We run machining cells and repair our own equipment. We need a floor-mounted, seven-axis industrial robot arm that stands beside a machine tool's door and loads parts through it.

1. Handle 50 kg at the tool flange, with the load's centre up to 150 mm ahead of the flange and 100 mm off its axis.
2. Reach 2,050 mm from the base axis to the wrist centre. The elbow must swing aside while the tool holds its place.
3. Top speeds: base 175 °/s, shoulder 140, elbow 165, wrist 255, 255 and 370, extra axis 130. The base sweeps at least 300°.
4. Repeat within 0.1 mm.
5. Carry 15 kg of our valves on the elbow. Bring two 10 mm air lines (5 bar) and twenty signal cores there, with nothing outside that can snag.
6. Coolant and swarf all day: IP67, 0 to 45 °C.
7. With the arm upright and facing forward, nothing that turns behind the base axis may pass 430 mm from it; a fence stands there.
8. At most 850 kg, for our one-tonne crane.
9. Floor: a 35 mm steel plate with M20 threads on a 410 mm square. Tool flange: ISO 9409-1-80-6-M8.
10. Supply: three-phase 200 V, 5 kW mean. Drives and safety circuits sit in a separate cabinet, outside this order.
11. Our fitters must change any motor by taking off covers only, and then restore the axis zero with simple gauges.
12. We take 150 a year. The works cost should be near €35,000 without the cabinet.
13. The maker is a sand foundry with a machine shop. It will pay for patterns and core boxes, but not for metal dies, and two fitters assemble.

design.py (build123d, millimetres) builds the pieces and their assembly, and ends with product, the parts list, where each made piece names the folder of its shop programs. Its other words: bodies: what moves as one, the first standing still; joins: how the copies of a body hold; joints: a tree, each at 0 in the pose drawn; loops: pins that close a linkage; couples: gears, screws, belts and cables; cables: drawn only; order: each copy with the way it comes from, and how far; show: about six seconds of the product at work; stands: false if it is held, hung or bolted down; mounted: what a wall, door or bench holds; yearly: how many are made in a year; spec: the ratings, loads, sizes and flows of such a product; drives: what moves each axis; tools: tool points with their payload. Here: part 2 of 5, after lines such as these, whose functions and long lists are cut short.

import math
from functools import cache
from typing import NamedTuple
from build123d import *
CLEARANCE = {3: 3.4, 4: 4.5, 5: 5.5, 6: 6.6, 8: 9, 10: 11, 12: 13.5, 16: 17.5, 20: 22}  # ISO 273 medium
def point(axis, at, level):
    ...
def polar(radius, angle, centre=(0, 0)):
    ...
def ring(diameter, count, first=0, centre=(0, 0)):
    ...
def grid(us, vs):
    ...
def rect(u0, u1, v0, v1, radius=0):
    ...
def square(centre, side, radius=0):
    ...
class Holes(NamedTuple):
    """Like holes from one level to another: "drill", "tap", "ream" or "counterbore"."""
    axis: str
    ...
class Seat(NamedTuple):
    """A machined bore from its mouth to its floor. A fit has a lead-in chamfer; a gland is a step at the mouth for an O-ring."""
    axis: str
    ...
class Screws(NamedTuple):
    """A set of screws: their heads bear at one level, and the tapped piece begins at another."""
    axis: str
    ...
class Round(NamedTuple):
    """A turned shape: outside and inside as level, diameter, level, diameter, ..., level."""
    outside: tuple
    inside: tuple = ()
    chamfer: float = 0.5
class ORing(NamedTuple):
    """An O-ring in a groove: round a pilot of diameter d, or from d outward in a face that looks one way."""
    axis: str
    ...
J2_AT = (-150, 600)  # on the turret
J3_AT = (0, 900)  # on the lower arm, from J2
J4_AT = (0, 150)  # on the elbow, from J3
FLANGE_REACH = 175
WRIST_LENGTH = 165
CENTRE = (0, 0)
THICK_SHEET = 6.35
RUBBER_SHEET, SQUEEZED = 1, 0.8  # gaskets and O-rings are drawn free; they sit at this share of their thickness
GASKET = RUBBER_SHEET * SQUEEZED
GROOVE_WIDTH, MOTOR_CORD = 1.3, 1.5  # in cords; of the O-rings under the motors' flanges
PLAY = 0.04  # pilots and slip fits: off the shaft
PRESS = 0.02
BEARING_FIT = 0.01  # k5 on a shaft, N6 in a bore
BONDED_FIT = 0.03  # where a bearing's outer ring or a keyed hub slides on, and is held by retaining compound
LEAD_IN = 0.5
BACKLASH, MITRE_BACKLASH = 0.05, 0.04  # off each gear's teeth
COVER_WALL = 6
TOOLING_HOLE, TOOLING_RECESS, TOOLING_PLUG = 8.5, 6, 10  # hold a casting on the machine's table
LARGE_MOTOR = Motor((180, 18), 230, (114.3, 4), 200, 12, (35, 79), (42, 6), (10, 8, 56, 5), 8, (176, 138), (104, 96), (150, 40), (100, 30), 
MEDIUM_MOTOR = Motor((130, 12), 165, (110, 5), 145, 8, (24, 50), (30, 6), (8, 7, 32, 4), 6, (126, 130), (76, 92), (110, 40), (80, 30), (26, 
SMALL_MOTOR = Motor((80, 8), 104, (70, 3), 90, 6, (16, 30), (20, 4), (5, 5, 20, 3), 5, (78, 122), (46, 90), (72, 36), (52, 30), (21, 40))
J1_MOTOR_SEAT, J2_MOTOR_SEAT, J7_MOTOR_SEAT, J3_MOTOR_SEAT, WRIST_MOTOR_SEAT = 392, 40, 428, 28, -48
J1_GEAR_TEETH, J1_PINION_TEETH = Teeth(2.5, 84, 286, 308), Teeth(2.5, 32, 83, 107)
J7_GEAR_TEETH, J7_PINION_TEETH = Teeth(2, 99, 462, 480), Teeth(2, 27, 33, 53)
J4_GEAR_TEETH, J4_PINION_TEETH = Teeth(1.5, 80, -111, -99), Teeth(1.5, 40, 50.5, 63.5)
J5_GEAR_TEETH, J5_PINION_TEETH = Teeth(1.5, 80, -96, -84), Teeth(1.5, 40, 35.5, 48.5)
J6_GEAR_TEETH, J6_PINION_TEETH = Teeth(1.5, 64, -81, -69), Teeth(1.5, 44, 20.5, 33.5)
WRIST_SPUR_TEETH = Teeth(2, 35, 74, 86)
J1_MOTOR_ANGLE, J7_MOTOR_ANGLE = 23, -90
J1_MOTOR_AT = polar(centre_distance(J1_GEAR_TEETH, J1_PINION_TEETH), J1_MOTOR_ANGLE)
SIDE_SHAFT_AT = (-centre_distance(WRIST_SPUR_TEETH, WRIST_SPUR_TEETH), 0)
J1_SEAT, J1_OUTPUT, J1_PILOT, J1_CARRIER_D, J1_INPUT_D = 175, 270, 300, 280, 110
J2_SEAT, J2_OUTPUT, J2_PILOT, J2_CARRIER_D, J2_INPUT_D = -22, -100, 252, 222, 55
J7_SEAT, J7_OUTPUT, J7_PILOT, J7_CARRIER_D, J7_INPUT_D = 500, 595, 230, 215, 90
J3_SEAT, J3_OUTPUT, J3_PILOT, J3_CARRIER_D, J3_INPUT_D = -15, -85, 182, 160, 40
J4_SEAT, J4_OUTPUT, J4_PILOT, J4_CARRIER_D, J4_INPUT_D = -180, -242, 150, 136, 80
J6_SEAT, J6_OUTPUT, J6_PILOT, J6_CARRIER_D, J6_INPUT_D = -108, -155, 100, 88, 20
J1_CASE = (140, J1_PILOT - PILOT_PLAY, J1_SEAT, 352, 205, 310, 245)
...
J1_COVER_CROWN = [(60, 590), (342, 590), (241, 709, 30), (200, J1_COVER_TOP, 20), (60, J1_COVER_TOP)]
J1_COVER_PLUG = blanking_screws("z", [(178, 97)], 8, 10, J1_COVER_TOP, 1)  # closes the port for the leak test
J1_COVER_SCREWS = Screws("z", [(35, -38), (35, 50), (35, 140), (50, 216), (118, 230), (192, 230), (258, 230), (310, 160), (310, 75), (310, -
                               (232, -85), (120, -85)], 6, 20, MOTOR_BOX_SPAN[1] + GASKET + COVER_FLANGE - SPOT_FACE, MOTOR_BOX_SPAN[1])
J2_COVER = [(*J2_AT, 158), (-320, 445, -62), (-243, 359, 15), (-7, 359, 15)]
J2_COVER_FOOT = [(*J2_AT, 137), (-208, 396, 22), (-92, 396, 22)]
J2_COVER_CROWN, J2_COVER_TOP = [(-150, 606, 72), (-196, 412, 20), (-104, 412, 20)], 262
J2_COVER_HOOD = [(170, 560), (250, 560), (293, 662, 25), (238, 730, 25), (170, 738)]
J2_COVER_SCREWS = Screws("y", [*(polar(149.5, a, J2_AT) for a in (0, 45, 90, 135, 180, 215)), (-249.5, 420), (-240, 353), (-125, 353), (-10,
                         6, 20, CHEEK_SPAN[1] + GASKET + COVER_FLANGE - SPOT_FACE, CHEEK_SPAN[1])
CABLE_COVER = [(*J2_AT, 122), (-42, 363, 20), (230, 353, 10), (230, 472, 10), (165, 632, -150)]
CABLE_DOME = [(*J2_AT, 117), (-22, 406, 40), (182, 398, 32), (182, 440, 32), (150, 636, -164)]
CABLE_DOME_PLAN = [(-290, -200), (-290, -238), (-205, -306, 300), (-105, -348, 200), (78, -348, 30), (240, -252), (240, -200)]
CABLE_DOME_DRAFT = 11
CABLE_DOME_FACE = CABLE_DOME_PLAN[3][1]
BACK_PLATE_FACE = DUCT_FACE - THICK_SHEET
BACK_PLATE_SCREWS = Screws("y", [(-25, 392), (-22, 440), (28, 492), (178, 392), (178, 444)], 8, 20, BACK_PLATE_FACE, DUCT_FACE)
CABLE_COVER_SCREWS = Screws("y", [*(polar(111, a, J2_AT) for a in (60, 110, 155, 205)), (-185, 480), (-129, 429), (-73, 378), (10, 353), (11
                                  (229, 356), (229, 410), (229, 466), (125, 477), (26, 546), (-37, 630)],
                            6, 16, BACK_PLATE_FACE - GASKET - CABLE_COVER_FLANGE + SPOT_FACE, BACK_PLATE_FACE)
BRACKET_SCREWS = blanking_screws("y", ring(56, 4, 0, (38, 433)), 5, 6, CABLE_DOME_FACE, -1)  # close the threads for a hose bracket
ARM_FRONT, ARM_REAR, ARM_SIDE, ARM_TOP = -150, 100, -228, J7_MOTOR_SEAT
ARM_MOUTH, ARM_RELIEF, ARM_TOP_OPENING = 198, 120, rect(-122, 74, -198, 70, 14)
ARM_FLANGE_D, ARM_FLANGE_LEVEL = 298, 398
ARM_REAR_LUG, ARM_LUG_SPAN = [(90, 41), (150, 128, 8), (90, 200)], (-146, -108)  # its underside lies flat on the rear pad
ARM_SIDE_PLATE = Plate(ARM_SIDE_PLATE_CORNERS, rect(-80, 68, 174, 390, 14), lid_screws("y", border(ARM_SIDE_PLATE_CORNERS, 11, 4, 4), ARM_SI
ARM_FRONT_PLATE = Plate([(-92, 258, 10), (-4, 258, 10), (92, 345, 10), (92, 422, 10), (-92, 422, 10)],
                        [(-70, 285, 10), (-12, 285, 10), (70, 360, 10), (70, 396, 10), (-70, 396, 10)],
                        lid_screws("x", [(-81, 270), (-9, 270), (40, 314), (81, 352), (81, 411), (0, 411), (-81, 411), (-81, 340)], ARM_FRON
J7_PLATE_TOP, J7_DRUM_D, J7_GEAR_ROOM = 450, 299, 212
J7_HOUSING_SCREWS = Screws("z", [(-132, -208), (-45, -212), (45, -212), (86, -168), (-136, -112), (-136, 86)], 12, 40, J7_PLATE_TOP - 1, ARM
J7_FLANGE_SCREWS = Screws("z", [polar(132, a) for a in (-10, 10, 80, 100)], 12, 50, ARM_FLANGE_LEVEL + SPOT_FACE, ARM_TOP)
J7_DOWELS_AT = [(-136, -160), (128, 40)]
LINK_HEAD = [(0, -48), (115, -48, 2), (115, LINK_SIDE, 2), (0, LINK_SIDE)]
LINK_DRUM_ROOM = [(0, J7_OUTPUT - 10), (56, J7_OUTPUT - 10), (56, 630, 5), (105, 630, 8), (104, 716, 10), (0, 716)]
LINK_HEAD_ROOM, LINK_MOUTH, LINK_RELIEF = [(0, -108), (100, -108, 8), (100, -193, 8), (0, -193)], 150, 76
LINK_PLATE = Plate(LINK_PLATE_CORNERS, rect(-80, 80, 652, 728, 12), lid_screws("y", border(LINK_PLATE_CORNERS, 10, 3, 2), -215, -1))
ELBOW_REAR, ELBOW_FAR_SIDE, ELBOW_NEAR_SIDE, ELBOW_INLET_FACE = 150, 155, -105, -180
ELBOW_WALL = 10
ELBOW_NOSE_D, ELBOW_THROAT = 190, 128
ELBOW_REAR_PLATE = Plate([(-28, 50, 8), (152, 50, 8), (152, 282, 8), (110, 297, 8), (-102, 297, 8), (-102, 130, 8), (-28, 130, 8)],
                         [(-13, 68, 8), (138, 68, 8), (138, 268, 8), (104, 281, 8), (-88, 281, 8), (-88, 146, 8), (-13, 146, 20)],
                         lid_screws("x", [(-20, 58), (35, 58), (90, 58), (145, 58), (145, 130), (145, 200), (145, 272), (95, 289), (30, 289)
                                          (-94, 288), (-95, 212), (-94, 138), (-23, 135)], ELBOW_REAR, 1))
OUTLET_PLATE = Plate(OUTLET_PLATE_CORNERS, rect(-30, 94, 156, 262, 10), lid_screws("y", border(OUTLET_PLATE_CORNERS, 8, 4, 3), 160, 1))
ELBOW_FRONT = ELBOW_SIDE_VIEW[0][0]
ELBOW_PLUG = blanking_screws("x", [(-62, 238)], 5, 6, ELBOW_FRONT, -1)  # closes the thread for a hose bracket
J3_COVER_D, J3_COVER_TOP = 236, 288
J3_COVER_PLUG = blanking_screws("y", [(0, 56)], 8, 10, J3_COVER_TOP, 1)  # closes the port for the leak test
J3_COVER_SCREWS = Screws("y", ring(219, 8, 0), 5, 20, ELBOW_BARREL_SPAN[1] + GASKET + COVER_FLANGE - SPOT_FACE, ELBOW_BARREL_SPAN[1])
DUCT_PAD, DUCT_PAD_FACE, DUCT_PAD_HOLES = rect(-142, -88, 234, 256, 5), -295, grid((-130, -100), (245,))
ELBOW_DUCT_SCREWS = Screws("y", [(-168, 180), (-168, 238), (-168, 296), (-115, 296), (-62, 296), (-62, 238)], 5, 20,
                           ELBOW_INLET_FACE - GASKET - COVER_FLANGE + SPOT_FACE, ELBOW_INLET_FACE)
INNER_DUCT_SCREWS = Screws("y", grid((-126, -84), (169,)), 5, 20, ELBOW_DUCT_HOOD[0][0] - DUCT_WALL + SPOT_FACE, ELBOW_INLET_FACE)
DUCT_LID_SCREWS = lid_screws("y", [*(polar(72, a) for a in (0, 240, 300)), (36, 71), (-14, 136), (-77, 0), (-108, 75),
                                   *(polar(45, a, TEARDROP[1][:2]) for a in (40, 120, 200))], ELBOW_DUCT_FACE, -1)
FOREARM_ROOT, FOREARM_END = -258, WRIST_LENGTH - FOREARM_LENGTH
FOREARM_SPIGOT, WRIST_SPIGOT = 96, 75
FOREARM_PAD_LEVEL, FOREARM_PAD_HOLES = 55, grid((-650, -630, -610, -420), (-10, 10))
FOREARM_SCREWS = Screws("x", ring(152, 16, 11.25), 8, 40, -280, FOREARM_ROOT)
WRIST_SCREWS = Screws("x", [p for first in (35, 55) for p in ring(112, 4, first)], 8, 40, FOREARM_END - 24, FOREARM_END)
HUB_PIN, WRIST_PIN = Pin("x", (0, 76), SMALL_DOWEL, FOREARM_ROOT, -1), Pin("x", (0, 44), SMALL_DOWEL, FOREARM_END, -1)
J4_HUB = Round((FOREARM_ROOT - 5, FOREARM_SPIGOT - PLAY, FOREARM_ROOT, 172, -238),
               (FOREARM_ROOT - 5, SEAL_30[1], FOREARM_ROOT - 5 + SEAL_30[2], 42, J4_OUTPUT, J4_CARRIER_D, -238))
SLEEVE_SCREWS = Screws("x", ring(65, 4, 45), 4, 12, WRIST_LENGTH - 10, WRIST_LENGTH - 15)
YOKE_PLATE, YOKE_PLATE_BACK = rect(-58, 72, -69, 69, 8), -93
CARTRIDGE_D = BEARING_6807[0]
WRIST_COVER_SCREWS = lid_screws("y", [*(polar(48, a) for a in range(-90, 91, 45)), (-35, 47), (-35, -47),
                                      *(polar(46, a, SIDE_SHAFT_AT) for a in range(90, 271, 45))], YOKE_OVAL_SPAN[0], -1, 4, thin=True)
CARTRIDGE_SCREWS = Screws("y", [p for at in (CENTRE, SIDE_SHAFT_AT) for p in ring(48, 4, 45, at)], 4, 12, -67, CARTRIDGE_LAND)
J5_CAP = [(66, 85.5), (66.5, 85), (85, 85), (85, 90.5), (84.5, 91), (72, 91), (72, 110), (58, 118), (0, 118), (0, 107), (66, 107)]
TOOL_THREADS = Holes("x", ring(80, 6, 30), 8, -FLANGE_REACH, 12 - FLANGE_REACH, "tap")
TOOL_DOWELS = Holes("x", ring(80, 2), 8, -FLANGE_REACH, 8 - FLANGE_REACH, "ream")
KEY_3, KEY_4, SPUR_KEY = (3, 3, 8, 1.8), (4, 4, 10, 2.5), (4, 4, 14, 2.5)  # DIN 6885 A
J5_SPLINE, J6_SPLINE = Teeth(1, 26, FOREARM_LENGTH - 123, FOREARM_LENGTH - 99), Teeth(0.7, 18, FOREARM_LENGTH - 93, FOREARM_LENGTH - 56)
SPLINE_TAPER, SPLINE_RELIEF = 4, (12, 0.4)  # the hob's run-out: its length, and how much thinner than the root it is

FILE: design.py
J1_PINION = Round((6, 58, J1_PINION_TEETH.start, J1_PINION_TEETH.tip, J1_PINION_TEETH.end), (6, 35, 85, 48, J1_PINION_TEETH.end))
J7_PINION = Round((6, 42, J7_PINION_TEETH.start, J7_PINION_TEETH.tip, J7_PINION_TEETH.end), (6, 24, J7_PINION_TEETH.end))
J4_PINION, J5_PINION, J6_PINION = (Round((4, 30, t.start, t.tip, t.end), (4, 16, t.end)) for t in (J4_PINION_TEETH, J5_PINION_TEETH, J6_PINION_TEETH))
END_WASHERS = {LARGE_MOTOR: (9, 45, 4), MEDIUM_MOTOR: (6.6, 32, 2), SMALL_MOTOR: (5.5, 22, 2)}
WRIST_SPUR = Round((68, 22, WRIST_SPUR_TEETH.start, WRIST_SPUR_TEETH.tip, WRIST_SPUR_TEETH.end), (68, 12, WRIST_SPUR_TEETH.end))
SHIM = (12, 15.5, 1)
MITRE_SHIM, THRUST_RING = (10.1, 16, 0.5), (12.1, 14.5, 1)  # picked by thickness to set the small mitre gears' play
LARGE_MITRE_SHIM = (28.1, 35, 0.5)  # likewise for the large pair
LARGE_MITRE, SMALL_MITRE = (2, 24, 9, 28, 40, 25, 42), (1.5, 20, 6, 10, 20, 11, 23)  # module, teeth, face, bore, hub, hub from, to (from the apex)
WRIST_SHAFT = Round((11.5, 10 + PRESS, 23 + MITRE_SHIM[2], 15, 26, BEARING_6001[0] + BEARING_FIT, 67, 12 - PLAY / 2, 86, 11.5, 87.1, 12 - PLAY / 2, 89.5), chamfer=0.3)
WRIST_SHAFT_KEYS = ((10, KEY_3, 17.5), (12, SPUR_KEY, 77))
CARTRIDGE = Round((26, CARTRIDGE_D - PLAY / 2, 62, 60, 67), (26, BEARING_6001[1] + BONDED_FIT, 34, 25, 59, BEARING_6001[1] + BONDED_FIT, 67))
CARTRIDGE_BEARINGS, CARTRIDGE_RING = CARTRIDGE.inside[0:5:4], ORing("z", CARTRIDGE_D, 54, 1.5)
# The long shafts lie along z from the wrist's centre; their middles stay as the bright stock comes.
# The seal's track is induction hardened and plunge ground with the journals; the lip reaches it over a thinner length and a cone.
# The mitre gear's press fit closes the 6901's seat by 0.014, and the outer ring is bonded into the play that is left.
J5_SHOULDER, J5_SEAL_TRACK = MITRE_ABUTMENT + BEARING_16006[2], (720, 740)
J5_SHAFT = Round((24, 28 + PRESS, MITRE_ABUTMENT + 0.5, BEARING_16006[0] + BEARING_FIT, J5_SHOULDER, 34.925, J5_SEAL_TRACK[0], SEAL_30[0], J5_SEAL_TRACK[1],
                  J5_SPLINE.tip, J5_SPLINE.end), (24, BEARING_6901[1] + PLAY, 30, 19.05, J5_SPLINE.end))
J6_SHAFT = Round((11.5, 10 + PRESS, 23, BEARING_6901[0] + BEARING_FIT, 30, 14, 34, 15.875, J6_SPLINE.start - 14, J6_SPLINE.tip, J6_SPLINE.end))
J5_SHAFT_KEY, J6_SHAFT_KEY = (28, KEY_4, 36.5), (10, KEY_3, 17.5)
STEADY_BUSH, STEADY_BUSH_LEVEL = (16, 19, 20), 450  # keeps the J6 shaft from whirling
BEARING_SLEEVE = Round((J5_SHOULDER, BEARING_16006[1] - 0.2, SLEEVE_SCREWS.face + 1, WRIST_SPIGOT - 1, SLEEVE_SCREWS.head), (J5_SHOULDER, 49, SLEEVE_SCREWS.head))
SLEEVE_HOLES = SLEEVE_SCREWS.clear()._replace(axis="z", end=BEARING_SLEEVE.outside[2])
J1_TUBE = Round((134, 108, 140, SEAL_70[0], 338), (134, 60.3, 338), 1.5)
# The liner keeps the harness off the steel; its lower mouth is flared, and its barb snaps over the tube's upper end
LINER_BORE, LINER_D, LINER_BARB, LINER_FLANGE = 55, 59.9, 61.3, (68, 6)
LINER_SPAN = (J1_TUBE.outside[0], J1_TUBE.outside[-1])
J1_LINER = [(LINER_BORE / 2 + 4, LINER_SPAN[0] - LINER_FLANGE[1]), (LINER_FLANGE[0] / 2, LINER_SPAN[0] - LINER_FLANGE[1]), (LINER_FLANGE[0] / 2, LINER_SPAN[0]),
            (LINER_D / 2, LINER_SPAN[0]), (LINER_D / 2, LINER_SPAN[1] - 1.4), (LINER_BARB / 2, LINER_SPAN[1] - 0.7), (LINER_BARB / 2, LINER_SPAN[1]),
            (LINER_D / 2 - 0.5, LINER_SPAN[1] + 3), (LINER_BORE / 2 + 1, LINER_SPAN[1] + 3), (LINER_BORE / 2, LINER_SPAN[1] - 3),
            (LINER_BORE / 2, LINER_SPAN[0] + 2), (LINER_BORE / 2 + 1.5, LINER_SPAN[0] - 3.5)]
J7_TUBE = Round((430, SEAL_55[0], J7_OUTPUT, 88, 601), (430, 47.6, 601), 1)
J1_TUBE_SCREWS = Screws("z", ring(92, 4, 45), 6, 16, 134, 140)
J7_TUBE_SCREWS = Screws("z", ring(74, 4, 45), 6, 16, 601, J7_OUTPUT)

# ---------------------------------------------------------------- electrics and fittings
BOARD_SIZE, BOARD_AT, STANDOFF, STANDOFF_D, STANDOFF_THREAD = (76, 86, 1.6), (179, 550), 10, 4.2, 6
BOARD_HOLES, BOARD_RADIUS, BOARD_SOCKET = grid((-33, 33), (-38, 38)), 5, (0, -30)
CELLS_AT = [(0, 24), (0, -5)]
HOLDER_HOLES = [(x + side * 23.24, y - side * 6) for x, y in CELLS_AT for side in (1, -1)]  # holders for AA cells
BOARD_LEVEL = BATTERY_PLATE.screws.head + STANDOFF
BOARD_SCREWS = Screws("y", [(BOARD_AT[0] + u, BOARD_AT[1] + v) for u, v in BOARD_HOLES], 3, 6, BOARD_LEVEL + BOARD_SIZE[2], BOARD_LEVEL, "ISO7380")
STANDOFF_HOLES = Holes("y", BOARD_SCREWS.places, STANDOFF_D, BATTERY_PLATE.screws.head, BATTERY_FACE, "ream")
CONNECTOR_LEVEL = CONNECTOR_PLATE.screws.head
CONNECTOR_SCREWS = Screws("x", [(y + u, z + v) for y, z in CONNECTORS_AT for u, v in CONNECTOR_HOLES], 4, 10, CONNECTOR_LEVEL + 4, CONNECTOR_LEVEL)
BULKHEAD_THREAD, BULKHEAD_HOLE, BULKHEAD_NUT = (20, 1, 15), 20.5, (24, 5)  # M20 x 1, of the air unions and the user's socket
AIR_TUBE, AIR_UNION_ENDS, AIR_SOCKET = 10, (-22, 22), 18
EARTH_SCREW, EARTH_LUG_LENGTH, EARTH_LUG_RISE = Screws("x", [(-210, 44)], 6, 10, 257, 256), 20, 3.2
# Grease inlets and outlets: axis, place, mouth, end of the passage
GREASE_INLETS = {"J1": ("z", (-62, -70), TURRET_DECK, J1_GEAR_ROOM[1]), "J2": ("x", (J2_FLOOR + 1, 530), -306, -250), "J7": ("x", (0, 472), -148.6, -100),
                 "J3": ("z", (0, J3_FLOOR), -138, -85), "J4": ("y", (-154, 150), 95, 60)}
# A gear room ahead of a reducer is flushed first, through a drain of its own, which is then shut
GEAR_ROOM_DRAINS = {"J1": ("z", polar(180, J1_MOTOR_ANGLE), TURRET_BOTTOM + 1, J1_PINION_ROOM[1]), "J7": ("x", (0, 472), 148.6, 100), "J4": ("z", (-154, 0), 44, 90)}
NECK_GREASE_PORTS = [("z", CENTRE, side * 44, side * 26) for side in (1, -1)]  # J5
SPUR_GREASE_PORTS = [("z", (SIDE_SHAFT_AT[0] / 4, -81), side * 55.3, side * 38) for side in (1, -1)]
J6_GREASE_INLET = ("z", (-98, 0), 65, 16)
# New grease pushes the old grease and the air right through each reducer, to a port on its far side: in the case of J1, J7, J4 and J6,
# in the cap of J5, and in the link on the output of J2 and J3
J1_DRAIN, J6_DRAIN = ("y", (0, J1_SEAT + 6), J1_CASE[3] / 2, J1_CARRIER_D / 2), ("z", (-145, 0), -J6_CASE[1] / 2, 2 - J6_CARRIER_D / 2)
J7_DRAIN, J4_DRAIN = ("x", (0, J7_CASE[-1] - 18), -J7_CASE[-2] / 2, 2 - J7_CARRIER_D / 2), ("z", (J4_CASE[0] + 10, 0), J4_CASE[1] / 2, J4_CARRIER_D / 2 - 2)
J5_DRAIN = ("y", (0, 45), J5_CAP[-3][1], J5_CAP[-1][1])
OUTLET_PLUG, OUTLET_BORE, OUTLET_DEPTH = 8, 6.8, 6.5
J2_OUTLET = ("x", (J2_OUTPUT - OUTLET_DEPTH, 0), -138, 3 - ARM_RELIEF / 2)
J3_OUTLET = ("x", (J3_OUTPUT - OUTLET_DEPTH, J3_AT[1]), -LINK_HEAD[1][0], 3 - LINK_RELIEF / 2)
# Zeroing. With the lower arm upright and the forearm level, one pin drops through the turret's ear into the base's post. Each other joint has
# a reamed hole on either side; the two are parallel at zero, and only then take a gauge with two pins. That of J6 uses the tool flange's dowel hole.
J2_ZERO_DROP, ZERO_HOLE, ZERO_REGISTER = 60, (6, 8), (12, 3)
TURRET_PLUG = Screws("x", [(-30, J2_AT[1] - J2_ZERO_DROP)], 10, 12, -306, -305.99)
ARM_PLUG = Screws("x", [(-127, -J2_ZERO_DROP)], 10, 12, -153, -152.99)
LINK_PLUG = Screws("y", [(0, 606)], 10, 12, -120.7, -120.69)


def zero_hole(axis, at, mouth):
    return Holes(axis, [at], ZERO_HOLE[0], mouth, mouth - math.copysign(ZERO_HOLE[1], mouth), "ream")


# On the link before the joint and on the one after it
J1_ZERO = Holes("z", [BASE_POST_AT], 10, BASE_POST[1], 195, "ream"), Holes("z", [BASE_POST_AT], 10, 275, 312, "ream")
J3_ZERO = zero_hole("x", (-62, J3_AT[1]), 115), zero_hole("x", (-24, 0), 125)
J4_ZERO = zero_hole("y", (-171, J4_AT[1]), ELBOW_NOSE_D / 2), zero_hole("y", (-248, 0), J4_HUB.outside[3] / 2)
J5_ZERO = zero_hole("z", (10, 31), 63), zero_hole("z", (10, 62), 87)
J7_ZERO, J6_ZERO = zero_hole("y", (0, 478), -183), zero_hole("x", (58, 58), J6_SEAT)


class Clamp(NamedTuple):
    """A band round one leg of the harness, on a stud in a face that looks one way along an axis. The cables pass at an angle in that face."""
    axis: str
    at: tuple
    face: float
    way: int
    angle: float
    reach: float

    def tapped(self, depth=8):
        return Holes(self.axis, [self.at], CLAMP_STUD[0], self.face, self.face - self.way * depth, "tap")


# Every cable is clamped on both sides of each joint that it crosses; between two clamps it twists by 250 degrees a metre at most
CLAMP_STUD, CLAMP_BAND, CLAMP_RANGE = (5, 5), (8, 2), 60  # thread and length; width and thickness; the thickest bundle
BASE_CLAMP = Clamp("z", (85, -2), BOTTOM_RECESS[1] - GASKET, 1, 3, 59)
J1_LEAD_CLAMP = Clamp("z", (262, 20), J1_MOTOR_SEAT - 4, 1, 90, 28)  # with the battery lead
J2_LEAD_CLAMP = Clamp("y", (-184, 441), J2_MOTOR_SEAT + 3, 1, 55, 33)
SHOULDER_CLAMP = Clamp("y", (58, 441), BACK_PLATE_FACE, -1, 142.5, 60)
ARM_CLAMP = Clamp("y", (3, 186), -125, -1, 180, 43)
LINK_CLAMP = Clamp("z", (0, -52), LINK_DRUM_ROOM[-1][1], -1, 90, 30)
ELBOW_CLAMP = Clamp("y", (-72, 124), -232, -1, 120, 30)


def grease_ports(*ports):
    return [holes for axis, at, mouth, end in ports
            for holes in (Holes(axis, [at], 4.5, mouth, end), Holes(axis, [at], 6, mouth, mouth + math.copysign(8, end - mouth), "tap"))]


def grease_way(joint):
    return grease_ports(GREASE_INLETS[joint], GEAR_ROOM_DRAINS[joint])


def outlet_holes(axis, at, mouth, end):
    return Holes(axis, [at], OUTLET_BORE, mouth, end), Holes(axis, [at], OUTLET_PLUG, mouth, mouth + math.copysign(OUTLET_PLUG + 2, end - mouth), "tap")


def plug_holes(plug):
    """A zeroing pin's reamed register and thread, which a screw keeps clean."""
    floor = plug.head + plug.way * ZERO_REGISTER[1]
    return Holes(plug.axis, plug.places, ZERO_REGISTER[0], plug.head, floor, "ream"), plug.tapped()._replace(start=floor)


# ---------------------------------------------------------------- holes in the castings
BASE_TOOLING = Holes("z", [*grid((-222,), (-95, 95)), *grid((95,), (-222, 222))], TOOLING_HOLE, FOOT_HEIGHT, SOLE[1])
BASE_HOLES = [ANCHOR_BOLTS.clear()._replace(start=FOOT_PAD_HEIGHT), J1_CASE_SCREWS.tapped(), BOTTOM_SCREWS.tapped(), EARTH_SCREW.tapped(), CONNECTOR_PLATE.screws.tapped(),
              STOP_BLOCK_SCREWS.tapped(), J1_ZERO[0], BASE_TOOLING,
              Holes("z", [(x, side * y) for x, y in ((-228, 168), (-168, 228), (168, 227)) for side in (1, -1)], 16, FOOT_PAD_HEIGHT, 0, "tap"),  # for DIN 580 eye bolts, shank 27
              Holes("z", [polar(205, angle + side * 2.4) for angle in DRUM_PAD_ANGLES for side in (1, -1)], 6, DRUM_PAD_HEIGHT, 36, "tap"),
              Holes("x", grid((-24, 24), (18,)), 6, -196.5, -184, "tap")]
STOP_BLOCK_HOLES = [STOP_BLOCK_SCREWS.clear(), STOP_BLOCK_SCREWS.sunk(18, STOP_BLOCK_FOOT), *(screws.tapped() for screws in J1_STOP_SCREWS)]
J1_COVER_SPOTS = [J1_COVER_SCREWS.spot_faces(), J1_COVER_PLUG.spot_faces()]
J3_COVER_SPOTS = [J3_COVER_SCREWS.spot_faces(), J3_COVER_PLUG.spot_faces()]
SHOULDER_COVER_SPOTS = [CABLE_COVER_SCREWS.spot_faces(), BRACKET_SCREWS.spot_faces()]
ELBOW_DUCT_SPOTS = [ELBOW_DUCT_SCREWS.spot_faces(), INNER_DUCT_SCREWS.spot_faces()]
J1_COVER_HOLES = [J1_COVER_SCREWS.clear(), J1_COVER_PLUG.tapped(J1_COVER_TOP - COVER_WALL)._replace(start=J1_COVER_PLUG.head),
                  Holes("z", [(72, 37), (62, -22)], 6, J1_COVER_SPOTS[0].start, J1_COVER_SPOTS[0].start - 5, "tap")]
J3_COVER_HOLES = [J3_COVER_SCREWS.clear(), J3_COVER_PLUG.tapped(J3_COVER_TOP - COVER_WALL)._replace(start=J3_COVER_PLUG.head)]
SHOULDER_COVER_HOLES = [CABLE_COVER_SCREWS.clear(), BRACKET_SCREWS.tapped(CABLE_DOME_FACE + COVER_WALL)._replace(start=BRACKET_SCREWS.head)]
TURRET_TOOLING = [Holes("z", [(-150, -150), (-95, -185), (-40, 210), (-115, 195)], TOOLING_HOLE, TURRET_DECK, 322), Holes("z", [BASE_POST_AT], TOOLING_HOLE, 312, 275),
                  Holes("y", [(-298, 430)], TOOLING_HOLE, 24, 68), Holes("y", [(-250, 745)], TOOLING_HOLE, 8, 68), Holes("y", [(-J1_STOP_AT[0], 232)], TOOLING_HOLE, -17, 17)]
TURRET_HOLES = [J1_CARRIER_SCREWS.tapped(), TURRET_SCREWS.spot_faces(), TURRET_SCREWS.clear(), J1_MOTOR_SCREWS.tapped(), J2_CASE_SCREWS.tapped().about(J2_AT),
                J2_MOTOR_SCREWS.tapped(), J1_COVER_SCREWS.tapped(), J2_COVER_SCREWS.tapped(), BACK_PLATE_SCREWS.tapped(DUCT_FACE + 16),
                BATTERY_PLATE.screws.tapped(),
                *(Holes("y", grid((-TURRET_LUG_X, TURRET_LUG_X), (TURRET_LUG_LEVEL,)), 16, side * TURRET_SIDE, side * (TURRET_SIDE - 28), "tap") for side in (1, -1)),
                J2_REAR_STOP_SCREWS.tapped(), *grease_way("J1"), *grease_ports(GREASE_INLETS["J2"]), J1_LEAD_CLAMP.tapped(), J2_LEAD_CLAMP.tapped(),
                *plug_holes(TURRET_PLUG), J1_PIN.slip(), J1_ZERO[1], *TURRET_TOOLING]
# The tooling holes in the two webs between grease and cables are tapped, and closed by plugs with sealant
ARM_WEB_HOLES = Holes("y", ring(80, 2, 90), TOOLING_PLUG, J2_CARRIER_SCREWS.head + TOOLING_RECESS, J2_OUTPUT - TOOLING_RECESS, "tap")
LINK_WEB_HOLES = Holes("y", ring(50, 2, 90, J3_AT), TOOLING_PLUG, J3_CARRIER_SCREWS.head + TOOLING_RECESS, J3_OUTPUT - TOOLING_RECESS, "tap")
ARM_TOOLING = [Holes("y", [(128, 128)], TOOLING_HOLE, *ARM_LUG_SPAN), ARM_WEB_HOLES,
               Holes("z", [(122, -50), (114, 66), (66, 114), (-50, 122)], TOOLING_HOLE, ARM_FLANGE_LEVEL, ARM_TOP), Holes("x", [(-15, 222), (55, 275)], TOOLING_HOLE, -J2_STOP_FACE, J2_STOP_FACE)]
J7_HOUSING_TOOLING = Holes("z", [(-128, 124), (0, -237)], TOOLING_HOLE, J7_PLATE_TOP, ARM_TOP)  # both overhang the sealed joint, and drain
LINK_TOOLING = [Holes("z", [(0, 136)], TOOLING_HOLE, 640, 596), Holes("z", [(134, 0)], TOOLING_HOLE, 622, 594),
                LINK_WEB_HOLES, Holes("y", [(-148, 795)], TOOLING_HOLE, -165, -125)]
ARM_HOLES = [J2_CARRIER_SCREWS.clear(), ARM_CLAMP.tapped(), ARM_SIDE_PLATE.screws.tapped(), ARM_FRONT_PLATE.screws.tapped(), J7_HOUSING_SCREWS.tapped(), J7_FLANGE_SCREWS.spot_faces(), J7_FLANGE_SCREWS.clear(),
             J2_STOP_SCREWS.tapped(), Holes("z", J7_DOWELS_AT, DOWEL[0], ARM_TOP, ARM_TOP - DOWEL[1] / 2, "ream"),
             Holes("y", grid((-119,), (259, 289)), 8, ARM_SIDE + 1, ARM_SIDE + 10, "tap"), Holes("x", grid((-200,), (374, 404)), 6, ARM_FRONT - 2, ARM_FRONT + 7, "tap"),
             *plug_holes(ARM_PLUG), *outlet_holes(*J2_OUTLET), J2_PIN.slip(), *ARM_TOOLING]
J7_HOUSING_HOLES = [J7_HOUSING_SCREWS.clear(), J7_HOUSING_SCREWS.sunk(22, J7_PLATE_TOP), J7_FLANGE_SCREWS.tapped(), J7_CASE_SCREWS.tapped(), J7_MOTOR_SCREWS.tapped(),
                    Holes("z", J7_DOWELS_AT, DOWEL[0] + PRESS, ARM_TOP, ARM_TOP + DOWEL[1] / 2 + 1, "ream"), *grease_way("J7"), J7_ZERO, J7_HOUSING_TOOLING]
LINK_HOLES = [J7_CARRIER_SCREWS.tapped(), J3_CARRIER_SCREWS.clear().about(J3_AT), LINK_PLATE.screws.tapped(), *plug_holes(LINK_PLUG), LINK_CLAMP.tapped(),
              J3_REAR_STOP_SCREWS.tapped(), J7_PIN.slip(), J3_PIN.slip().about(J3_AT), J3_ZERO[0], *outlet_holes(*J3_OUTLET), *LINK_TOOLING]
ELBOW_HOLES = [J3_CASE_SCREWS.tapped(), J3_MOTOR_SCREWS.tapped(), J3_COVER_SCREWS.tapped(), J4_CASE_SCREWS.tapped().about(J4_AT), WRIST_MOTOR_SCREWS.tapped(),
               ELBOW_REAR_PLATE.screws.tapped(), OUTLET_PLATE.screws.tapped(), ELBOW_DUCT_SCREWS.tapped(), INNER_DUCT_SCREWS.tapped(), J3_STOP_SCREWS.tapped(),
               *grease_ports(GREASE_INLETS["J3"]), *grease_way("J4"), J3_ZERO[1], J4_ZERO[0],
               ELBOW_PLUG.tapped(ELBOW_FRONT + ELBOW_WALL)._replace(start=ELBOW_PLUG.head), Holes("z", grid((-156, -74), (-162,)), 5, 305.2, 296, "tap"),
               Holes("z", grid((-100, -30), (-48, 48)), 10, 352, 337, "tap"), Holes("z", grid((128,), (-27, 27)), 8, 312, 300, "tap"),
               Holes("y", [(120, 276), (104, 142), (134, 142), (34, 146)], 8, ELBOW_NEAR_SIDE - 4, ELBOW_NEAR_SIDE + 3, "tap")]

ELBOW_DUCT_HOLES = [ELBOW_DUCT_SCREWS.clear(), INNER_DUCT_SCREWS.clear(), DUCT_LID_SCREWS.tapped(), ELBOW_CLAMP.tapped(),
                    Holes("y", DUCT_PAD_HOLES, 5, DUCT_PAD_FACE, DUCT_PAD_FACE + 7, "tap")]
FOREARM_SEATS = [Seat("x", CENTRE, FOREARM_SPIGOT, FOREARM_ROOT, FOREARM_ROOT - 7)]
FOREARM_HOLES = [FOREARM_SCREWS.clear(), WRIST_SCREWS.tapped(), HUB_PIN.slip(), WRIST_PIN.pressed(),
                 *(Holes("y", FOREARM_PAD_HOLES, 6, side * FOREARM_PAD_LEVEL, side * (FOREARM_PAD_LEVEL - 8), "tap") for side in (1, -1))]
NECK_HOLES = [WRIST_SCREWS.clear()._replace(start=WRIST_LENGTH - 24, end=WRIST_LENGTH), J5_CARRIER_SCREWS.tapped(24), *grease_ports(*NECK_GREASE_PORTS),
              WRIST_PIN._replace(face=WRIST_LENGTH).slip(), J5_PIN.pressed(), J5_ZERO[0], SLEEVE_SCREWS.tapped()]
YOKE_HOLES = [J5_CASE_SCREWS.tapped(), J6_CASE_SCREWS.tapped(YOKE_PLATE_BACK), WRIST_COVER_SCREWS.tapped(), CARTRIDGE_SCREWS.tapped(),
              *grease_ports(J6_GREASE_INLET, *SPUR_GREASE_PORTS), J5_ZERO[1], J6_ZERO]
CARTRIDGE_HOLES = Holes("z", CARTRIDGE_SCREWS.places[:4], CLEARANCE[4], 67, 62)
J4_HUB_HOLES = [J4_CARRIER_SCREWS.clear(), J4_CARRIER_SCREWS.sunk(15, FOREARM_ROOT), FOREARM_SCREWS.tapped(-238), J4_PIN.slip(), HUB_PIN.pressed(), J4_ZERO[1]]
TOOL_FLANGE_HOLES = [J6_CARRIER_SCREWS.clear(), J6_CARRIER_SCREWS.sunk(11, -FLANGE_REACH), TOOL_THREADS, TOOL_DOWELS, J6_PIN.pressed()]
CONNECTOR_PLATE_THREADS = CONNECTOR_SCREWS.tapped(CONNECTOR_LEVEL - THICK_SHEET)
SHOULDER_GASKET_WINDOW = [(*J2_AT, 102), (-38, 369, 6), (214, 369, 6), (214, 456, 6), (165, 632, -170)]


# ================================================================ sketches and features
ADD, CUT, KEEP = Mode.ADD, Mode.SUBTRACT, Mode.INTERSECT


def across(axis, level):
    """The sketch plane square to an axis."""
    return {"x": Plane.YZ.offset(level), "y": Plane.XZ.offset(-level), "z": Plane.XY.offset(level)}[axis]


def along(axis, at=CENTRE, level=0, way=1, turn=0):
    """Places a piece's z along an axis, with its x turned by an angle."""
    return Plane(point(axis, at, level), point(axis, polar(1, turn), 0), point(axis, CENTRE, way)).location


def closed(arcs):
    """A face from arcs (start, middle, end) and sharp corners, joined by lines."""
    edges = []
    for arc, following in zip(arcs, arcs[1:] + arcs[:1]):
        if len(arc) == 3:
            edges.append(Edge.make_three_point_arc(*arc))
        if (following[0] - arc[-1]).length > 1e-6:
            edges.append(Edge.make_line(arc[-1], following[0]))
    face = Face(Wire(edges))
    return face if face.normal_at().Z > 0 else closed([arc[::-1] for arc in arcs[::-1]])


def outline(corners, inset=0):
    """A polygon with rounded corners, drawn smaller all round by inset."""
    spots = [Vector(c[0], c[1]) for c in corners]
    hand = math.copysign(1, sum(a.cross(b).Z for a, b in zip(spots, spots[1:] + spots[:1])))
    arcs = []
    for k, spot in enumerate(spots):
        back, ahead = (spots[k - 1] - spot).normalized(), (spots[(k + 1) % len(spots)] - spot).normalized()
        half, middle = math.acos(back.dot(ahead)) / 2, (back + ahead).normalized()
        shift = inset * math.copysign(1, hand * ahead.cross(back).Z)
        spot = spot + middle * (shift / math.sin(half))
        if len(corners[k]) > 2 and corners[k][2]:
            radius = max(corners[k][2] - shift, min(corners[k][2], 3))
            leg = radius / math.tan(half)
            arcs.append((spot + back * leg, spot + middle * (radius / math.sin(half) - radius), spot + ahead * leg))
        else:
            arcs.append((spot,))
    return closed(arcs)


def chain(circles, inset=0):
    """Circles joined by their tangents; a negative radius is a hollow."""
    circles = [(u, v, r - inset) for u, v, r in circles]
    normals = [math.degrees(math.atan2(b[1] - a[1], b[0] - a[0]) - math.acos((a[2] - b[2]) / math.dist(a[:2], b[:2])))
               for a, b in zip(circles, circles[1:] + circles[:1])]
    arcs = []
    for k, (u, v, r) in enumerate(circles):
        sweep = (normals[k] - normals[k - 1]) % 360 - (360 if r < 0 else 0)
        arcs.append(tuple(Vector(polar(r, normals[k - 1] + sweep * share, (u, v))) for share in (0, 0.5, 1)))
    return closed(arcs)


def disc(d, at=CENTRE):
    return Pos(*at) * Face(Wire.make_circle(d / 2))


def prism(sketch, axis, start, end, edges=(0, 0), draft=0):
    """A sketch extruded between two levels, with draft toward the end and radii on the two rims."""
    way = point(axis, CENTRE, end - start)
    solid = Solid.extrude(across(axis, start) * sketch, way)
    if draft:
        walls = [f for f in solid.faces() if abs(f.normal_at().dot(way.normalized())) < 0.5]
        solid = solid.draft(walls, Plane(point(axis, CENTRE, start), z_dir=way), draft)
    for index, radius in zip((0, -1), edges):
        if radius:
            solid = solid.fillet(radius, solid.faces().sort_by(Axis((0, 0, 0), way))[index].edges())
    return solid


def pad(sketch, axis, start, end, edges=(0, 0), draft=0, mode=ADD):
    add(prism(sketch, axis, start, end, edges, draft), mode=mode)


def pocket(sketch, axis, start, end, edges=(0, 0), draft=0):
    pad(sketch, axis, start, end, edges, draft, CUT)


def spin(profile, axis="z", at=CENTRE, mode=ADD, seam=0):
    """Revolves corners (radius, level, corner radius) about an axis."""
    radial, way = point(axis, polar(1, seam), 0), point(axis, CENTRE, 1)
    revolve(Plane(point(axis, at, 0), radial, radial.cross(way)) * outline(profile), Axis(point(axis, at, 0), way), mode=mode)


def profile(shape):
    """The corners (radius, level) of a turned shape, with its outer edges chamfered."""
    def side(run):
        return [(run[k] / 2, run[k + step]) for k in range(1, len(run), 2) for step in (-1, 1)]
    spots = [Vector(p) for p in side(shape.outside) + side(shape.inside or (shape.outside[0], 0, shape.outside[-1]))[::-1]]
    corners = []
    for k, spot in enumerate(spots):
        back, ahead = spots[k - 1] - spot, spots[(k + 1) % len(spots)] - spot
        size = min(shape.chamfer, round(back.length / 3, 1), round(ahead.length / 3, 1))
        broken = size and spot.X > 0 and ahead.cross(back).Z > 0
        corners += [spot + back.normalized() * size, spot + ahead.normalized() * size] if broken else [spot]
    return [(c.X, c.Y) for c in corners]


def drill(*sets):
    """Cuts sets of holes; threads are plain at their major diameter."""
    add([Solid.make_cylinder(h.d / 2, abs(h.end - h.start), Plane(point(h.axis, at, h.start), z_dir=point(h.axis, CENTRE, h.end - h.start)))
         for h in sets for at in h.places], mode=CUT, clean=False)


def bore(*seats):
    with BuildPart() as tools:
        for seat in seats:
            r, lead = seat.d / 2, math.copysign(LEAD_IN, seat.floor - seat.mouth)
            rim, step = r + GROOVE_WIDTH * MOTOR_CORD, seat.mouth + math.copysign(SQUEEZED * MOTOR_CORD, lead) * seat.gland
            mouth = [(rim, seat.mouth), (rim, step)] * seat.gland + ([(r + LEAD_IN, step), (r, step + lead)] if seat.fit else [(r, step)])
            spin([(0, seat.mouth), *mouth, (r, seat.floor), (0, seat.floor)], seat.axis, seat.at)
    add(tools.part, mode=CUT)


def creases(solid):
    """The edges at which two faces meet at an angle."""
    sides = {}
    for face in solid.faces():
        for edge in face.edges():
            sides.setdefault(edge, []).append(face.normal_at(edge @ 0.5))
    return [edge for edge, normals in sides.items() if normals[0].dot(normals[-1]) < 0.99]


def half_tooth(module, count, radius, backlash):
    """Half the angle, in radians, that a 20 degree involute tooth takes at a radius."""
    pressure = math.radians(20)
    roll = math.acos(min(1, module * count / 2 * math.cos(pressure) / radius))
    return (math.pi / 2 - backlash / module) / count + math.tan(pressure) - pressure - math.tan(roll) + roll


def cut_teeth(teeth, axis="z"):
    """Cuts involute gaps through a blank; a tooth stands on the first axis across."""
    module, count = teeth[:2]
    root, tip = teeth.root / 2, teeth.tip / 2 + 0.2
    form = max(root, module * count / 2 * math.cos(math.radians(20)))
    flank = [(r, math.degrees(half_tooth(module, count, r, BACKLASH))) for r in (form, (form + tip) / 2, tip)]
    arcs = []
    for k in range(count):
        for side in (-1, 1):
            curve = tuple(Vector(polar(r, 360 * k / count + side * half)) for r, half in flank[::-side])
            foot = [(Vector(polar(root, 360 * k / count + side * flank[0][1])),)] * (form > root)
            arcs += [*foot, curve][::-side]
    pocket(Face(Wire.make_circle(tip + 5), [closed(arcs).outer_wire()]), axis, teeth.start - 0.01, teeth.end + 0.01)


def spline_bore(spline):
    """The corners of the broached hole that a spline slides in."""
    module, count = spline[:2]
    flank = [(r, math.degrees(half_tooth(module, count, r, 0))) for r in (module * (count / 2 + height) for height in (-0.9, -0.4, 0, 0.4, 0.8, 1.2))]
    return [polar(r, 360 * k / count + side * half) for k in range(count) for side in (-1, 1) for r, half in flank[::-side]]


def tapered(shape, spline):
    """The corners of a shaft whose splined end is tapered to the teeth's root, and has a cone up to the next diameter."""
    r, end, step = spline.tip / 2, spline.end, shape.outside[-3]
    taper = {(r, end - shape.chamfer): (r, end - SPLINE_TAPER), (r - shape.chamfer, end): (spline.root / 2 - 0.2, end), (r, step): (r, step + SPLINE_TAPER / 2)}
    return [taper.get(corner, corner) for corner in profile(shape)]


def hub_keyway(bore_d, key, axis, start, end):
    """DIN 6885 keyway right through a hub."""
    pocket(outline(rect(0, keyway_reach(bore_d, key), -key[0] / 2, key[0] / 2)), axis, start, end)


def keyway_reach(bore_d, key):
    return bore_d / 2 - key[3] + key[1] + 0.3


def shaft_keyway(shaft_d, key, axis, level):
    """DIN 6885 closed keyway in a shaft."""
    add(key_place(shaft_d, key, axis, level) * make_key(key), mode=CUT)


def key_place(shaft_d, key, axis, level):
    return along(axis, (shaft_d / 2 - key[3], 0), level)


def blend(part, radius):
    """Fillets the seam that the last feature made."""
    fillet(part.edges(Select.NEW), radius)


# ================================================================ base
@cache
def base_skin():
    with BuildPart() as box:
        pad(outline(BASE_BOX), "z", SOLE[1], BASE_BOX_HEIGHT, (0, 6), 1.2)
        pocket(outline(BASE_BOX_SLOPE), "x", 0, 400)
        pad(outline(BASE_STOP_STRIP), "z", 170, BASE_STOP_LEVEL, (0, 2), 3)
        pad(disc(BASE_POST[0], BASE_POST_AT), "z", 180, BASE_POST[1], (0, 3), 2)
    drum_pad = prism(outline(DRUM_PAD), "z", 26, DRUM_PAD_HEIGHT, (0, 2), 3)
    foot_pads = [shape([(x, side * y, r) for x, y, r in sizes]) for shape, sizes in ((outline, FRONT_FOOT_PAD), (chain, REAR_FOOT_PAD)) for side in (1, -1)]
    with BuildPart() as part:
        pad(outline(FOOT), "z", SOLE[1], FOOT_HEIGHT, (0, 8), 3)
        spin(BASE_DRUM)
        blend(part, 3)
        add([box.part, *(Rot(0, 0, angle) * drum_pad for angle in DRUM_PAD_ANGLES),
             *(prism(sketch, "z", 26, FOOT_PAD_HEIGHT, draft=5) for sketch in foot_pads),
             *(prism((outline(FOOT, 1) & disc(SOLE[0], at)).face(), "z", SOLE[1], 0, draft=5) for at in ANCHOR_BOLTS.places)])
    return part.part


@cache
def base_room():
    with BuildPart() as part:
        spin(BASE_ROOM)
        pad(outline(BASE_BOX_ROOM), "z", BASE_FLOOR + 2, 124, (5, 5))
        pad(outline(rect(262, 300, -226, 88, 8)), "z", 100, 148, (0, 5))
        pad(outline(rect(192, 280, -70, 70, 8)), "z", 100, 166, (0, 5))  # under the stop block
        pad(outline(CONNECTOR_PLATE.window), "x", 290, 345)
        pad(disc(BOTTOM_OPENING), "z", -5, 30)
    return part.part


def make_base():
    with BuildPart() as part:
        add(base_skin())
        add(base_room(), mode=CUT)
        pad(outline(rect(-DATUM, BASE_REAR, -300, DATUM)), "z", 0, 300, mode=KEEP)
        bore(*BASE_SEATS)
        drill(*BASE_HOLES)
    return part.part


def make_j1_stop_block():
    width, length = STOP_BLOCK
    half = [(length / 2, BASE_STOP_LEVEL, 0), (length / 2, STOP_BLOCK_FOOT, 0), (J1_STOP_FACE, STOP_BLOCK_FOOT, STOP_BLOCK_ROOT), (J1_STOP_FACE, STOP_BLOCK_TOP, 0)]
    with BuildPart() as part:
        pad(outline(half + [(-y, z, r) for y, z, r in half[::-1]]), "x", J1_STOP_AT[0] - width / 2, J1_STOP_AT[0] + width / 2)
        drill(*STOP_BLOCK_HOLES)
    return part.part


# ================================================================ turret
def turret_dog():
    """A wedge whose flanks lie flat on the J1 pads at either end of the swing."""
    lean = math.radians(180 - J1_STOP_ANGLE)
    flank = [(-r, r * math.tan(lean) - (J1_STOP_FACE + STOP_PAD[2]) / math.cos(lean), 3) for r in TURRET_DOG_SPAN]
    with BuildPart() as part:
        pad(outline(TURRET_DOG_ROOT), "z", TURRET_BOTTOM + 1, 330)
        pad(outline(flank + [(x, -y, r) for x, y, r in flank[::-1]]), "z", TURRET_DOG_BOTTOM, 300, (2, 0))
        blend(part, 3)
    return part.part


def turret_disc():
    with BuildPart() as side:  # takes the fork-lift brackets
        pad(outline(rect(-TURRET_LUG_X, TURRET_LUG_X, 271, 335, 6)), "y", 200, TURRET_SIDE - 12, (0, 4))
        pad(outline(rect(-TURRET_LUG_X, TURRET_LUG_X, 294, 316, 4)), "y", 220, TURRET_SIDE - 4, (0, 3))
        for x in (-TURRET_LUG_X, TURRET_LUG_X):
            pad(outline(rect(x - TURRET_LUG_WIDTH / 2, x + TURRET_LUG_WIDTH / 2, 269, 337, 8)), "y", 195, TURRET_SIDE)
    with BuildPart() as part:
        spin(TURRET_DISC)
        add([side.part, Rot(0, 0, 180) * side.part, *(prism(outline(ear), "z", 275, 312, (3, 3)) for ear in TURRET_EARS)])
        spin(TURRET_SKIRT, mode=CUT)
        add([prism(disc(J1_PINION_ROOM[0] + 26, J1_MOTOR_AT), "z", TURRET_BOTTOM + 1, 330), turret_dog()])
    return part.part


def turret_cheek():
    with BuildPart() as part:
        pad(chain(CHEEK), "y", *CHEEK_SPAN, (3, 0))
        pad(outline(TURRET_STOP_LUG), "y", 24, 68, (5, 5))
        blend(part, 4)
        pad(outline(TURRET_TOP_PAD), "y", 8, 68, (4, 4))
        blend(part, 3)
        pad(outline(TURRET_PIN_LUG), "y", -46, 22, (3, 3))
        pad(outline(CHEEK_RIB), "y", -72, -40, (5, 0))
    return part.part


def turret_box():
    with BuildPart() as part:
        pad(outline(MOTOR_BOX), "z", *MOTOR_BOX_SPAN, (12, 0))
        pad(outline(square(J1_MOTOR_AT, 176, 24)), "z", 320, 380)
        pad(outline(DUCT), "y", DUCT_FACE, -12)
        pad(outline(rect(118, 239, 474, 616, 6)), "y", BATTERY_FACE, -90)
        pad(outline(rect(112, 240, 440, 570, 6)), "y", 235, 246, (0, 3))  # for the rating plate
        pad(outline(rect(-20, 60, 330, 590, 12)), "y", -46, 170, (8, 8))  # web to the cheek
    return part.part


def turret_room():
    """Motor rooms, gear room and cable ways"""
    with BuildPart() as box:
        pad(outline(MOTOR_BOX, 11), "z", J1_MOTOR_SEAT - 4, MOTOR_BOX_SPAN[1] - 20, (2, 2))
        pad(outline(MOTOR_BOX, 17), "z", 590, MOTOR_BOX_SPAN[1])
        pocket(outline(square(J1_MOTOR_AT, 180, 32)), "z", J1_MOTOR_SEAT - 6, J1_MOTOR_SEAT)
        pad(outline(BATTERY_PLATE.window), "y", BATTERY_FACE, -70)
    with BuildPart() as ways:
        pad(chain(CHEEK_ROOM), "y", J2_MOTOR_SEAT + 3, CHEEK_SPAN[1], (8, 0))
        pad(disc(J2_INPUT_D + 7, J2_AT), "y", CHEEK_SPAN[0], 50)
        pad(outline(rect(-232, -50, 364, 432, 12)), "y", -34, 60, (8, 0))
        pad(outline(rect(-60, 42, TURRET_DECK - 1, 462, 12)), "y", -35, 120, (6, 6))
        pad(outline(WEB_ROOM), "y", -28, 112, (5, 5))
    with BuildPart() as duct:
        pad(outline(DUCT_ROOM), "y", DUCT_FACE + 16, -26, (5, 5))
        pad(outline(DUCT_WINDOW), "y", DUCT_FACE, -200)
    with BuildPart() as gears:
        pad(disc(J1_GEAR_ROOM[0]), "z", J1_PINION_ROOM[1], J1_GEAR_ROOM[1])
        pad(disc(J1_PINION_ROOM[0], J1_MOTOR_AT), "z", *J1_PINION_ROOM[1:])
        pad(disc(LARGE_MOTOR.pilot[0] + 4, J1_MOTOR_AT), "z", TURRET_DECK, J1_PINION_ROOM[2])
        pad(disc(SEAL_70[0] + 8), "z", 300, 350)
    return [box.part, ways.part, duct.part, gears.part]


@cache
def turret_casting():
    with BuildPart() as part:
        add([turret_disc(), turret_cheek(), turret_box()])
        add(turret_room(), mode=CUT)
    return part.part


def make_turret():
    with BuildPart() as part:
        add(turret_casting())
        bore(*TURRET_SEATS)
        drill(*TURRET_HOLES)
    return part.part


def j1_hood(inset):
    rim = MOTOR_BOX_SPAN[1] + GASKET
    with BuildPart() as part:
        pad(outline(J1_COVER_HOOD, inset), "z", rim, 720, draft=6)
        pad(outline(J1_COVER_CROWN, inset), "y", -100, 300, mode=KEEP)
        fillet([e for e in creases(part.part) if e.center().Z > rim + 1], 10 - inset)
    return part.part


@cache
def j1_motor_cover_casting():
    rim = MOTOR_BOX_SPAN[1] + GASKET
    with BuildPart() as part:
        pad(outline(MOTOR_BOX), "z", rim, rim + COVER_FLANGE, (0, 2), 2)
        add(j1_hood(0))
        blend(part, 4)
        pad(outline(rect(140, 220, -92, 0, 10)), "z", rim, 652, (0, 5), 6)
        add(j1_hood(COVER_WALL), mode=CUT)
        pocket(outline(rect(146, 214, -78, 0, 8)), "z", rim, 652 - COVER_WALL, (0, 3), 6)
    return part.part


def make_j1_motor_cover():
    with BuildPart() as part:
        add(j1_motor_cover_casting())
        drill(*J1_COVER_SPOTS, *J1_COVER_HOLES)
    return part.part


def j2_hood(inset):
    rim = CHEEK_SPAN[1] + GASKET
    with BuildPart() as part:
        loft([across("y", rim) * chain(J2_COVER_FOOT, inset * 1.3), across("y", J2_COVER_TOP - inset) * chain(J2_COVER_CROWN, inset * 0.7)], ruled=True)
        fillet(part.faces().sort_by(Axis.Y)[-1].edges(), 10 - inset)
    with BuildPart() as plug_room:
        pad(outline(rect(-205, -95, 540, 760), inset), "y", rim, 300, draft=6)
        pad(outline(J2_COVER_HOOD, inset), "x", -250, -50, mode=KEEP)
        fillet([e for e in plug_room.edges() if e.center().Y > rim + 1 and abs(e.center().X - J2_AT[0]) > 20], 10 - inset)
    return part.part + plug_room.part


@cache
def j2_motor_cover_casting():
    rim = CHEEK_SPAN[1] + GASKET
    with BuildPart() as part:
        pad(chain(J2_COVER), "y", rim, rim + COVER_FLANGE, (0, 2), 2)
        add(j2_hood(0))
        blend(part, 4)
        add(j2_hood(COVER_WALL), mode=CUT)
    return part.part


def make_j2_motor_cover():
    with BuildPart() as part:
        add(j2_motor_cover_casting())
        drill(J2_COVER_SCREWS.spot_faces(), J2_COVER_SCREWS.clear())
    return part.part


def cable_dome(inset):
    rim = BACK_PLATE_FACE - GASKET
    with BuildPart() as part:
        pad(chain(CABLE_DOME, inset), "y", rim, -352, draft=CABLE_DOME_DRAFT)
        pad(outline(CABLE_DOME_PLAN, inset), "z", 300, 800, mode=KEEP)
        fillet([e for e in creases(part.part) if e.center().Y < rim - 1], 10 - inset)
        floor = rim if inset else rim - CABLE_COVER_FLANGE  # a scallop for each screw's head
        add([prism(disc(26 + 2 * inset, at), "y", -360, floor, draft=2) for at in CABLE_COVER_SCREWS.places], mode=CUT)
    return part.part


@cache
def shoulder_cover_casting():
    rim = BACK_PLATE_FACE - GASKET
    with BuildPart() as part:
        pad(chain(CABLE_COVER), "y", rim, rim - CABLE_COVER_FLANGE, (0, 2), 2)
        add(cable_dome(0))
        add(cable_dome(COVER_WALL), mode=CUT)
    return part.part


def make_shoulder_cover():
    with BuildPart() as part:
        add(shoulder_cover_casting())
        drill(*SHOULDER_COVER_SPOTS, *SHOULDER_COVER_HOLES)
    return part.part
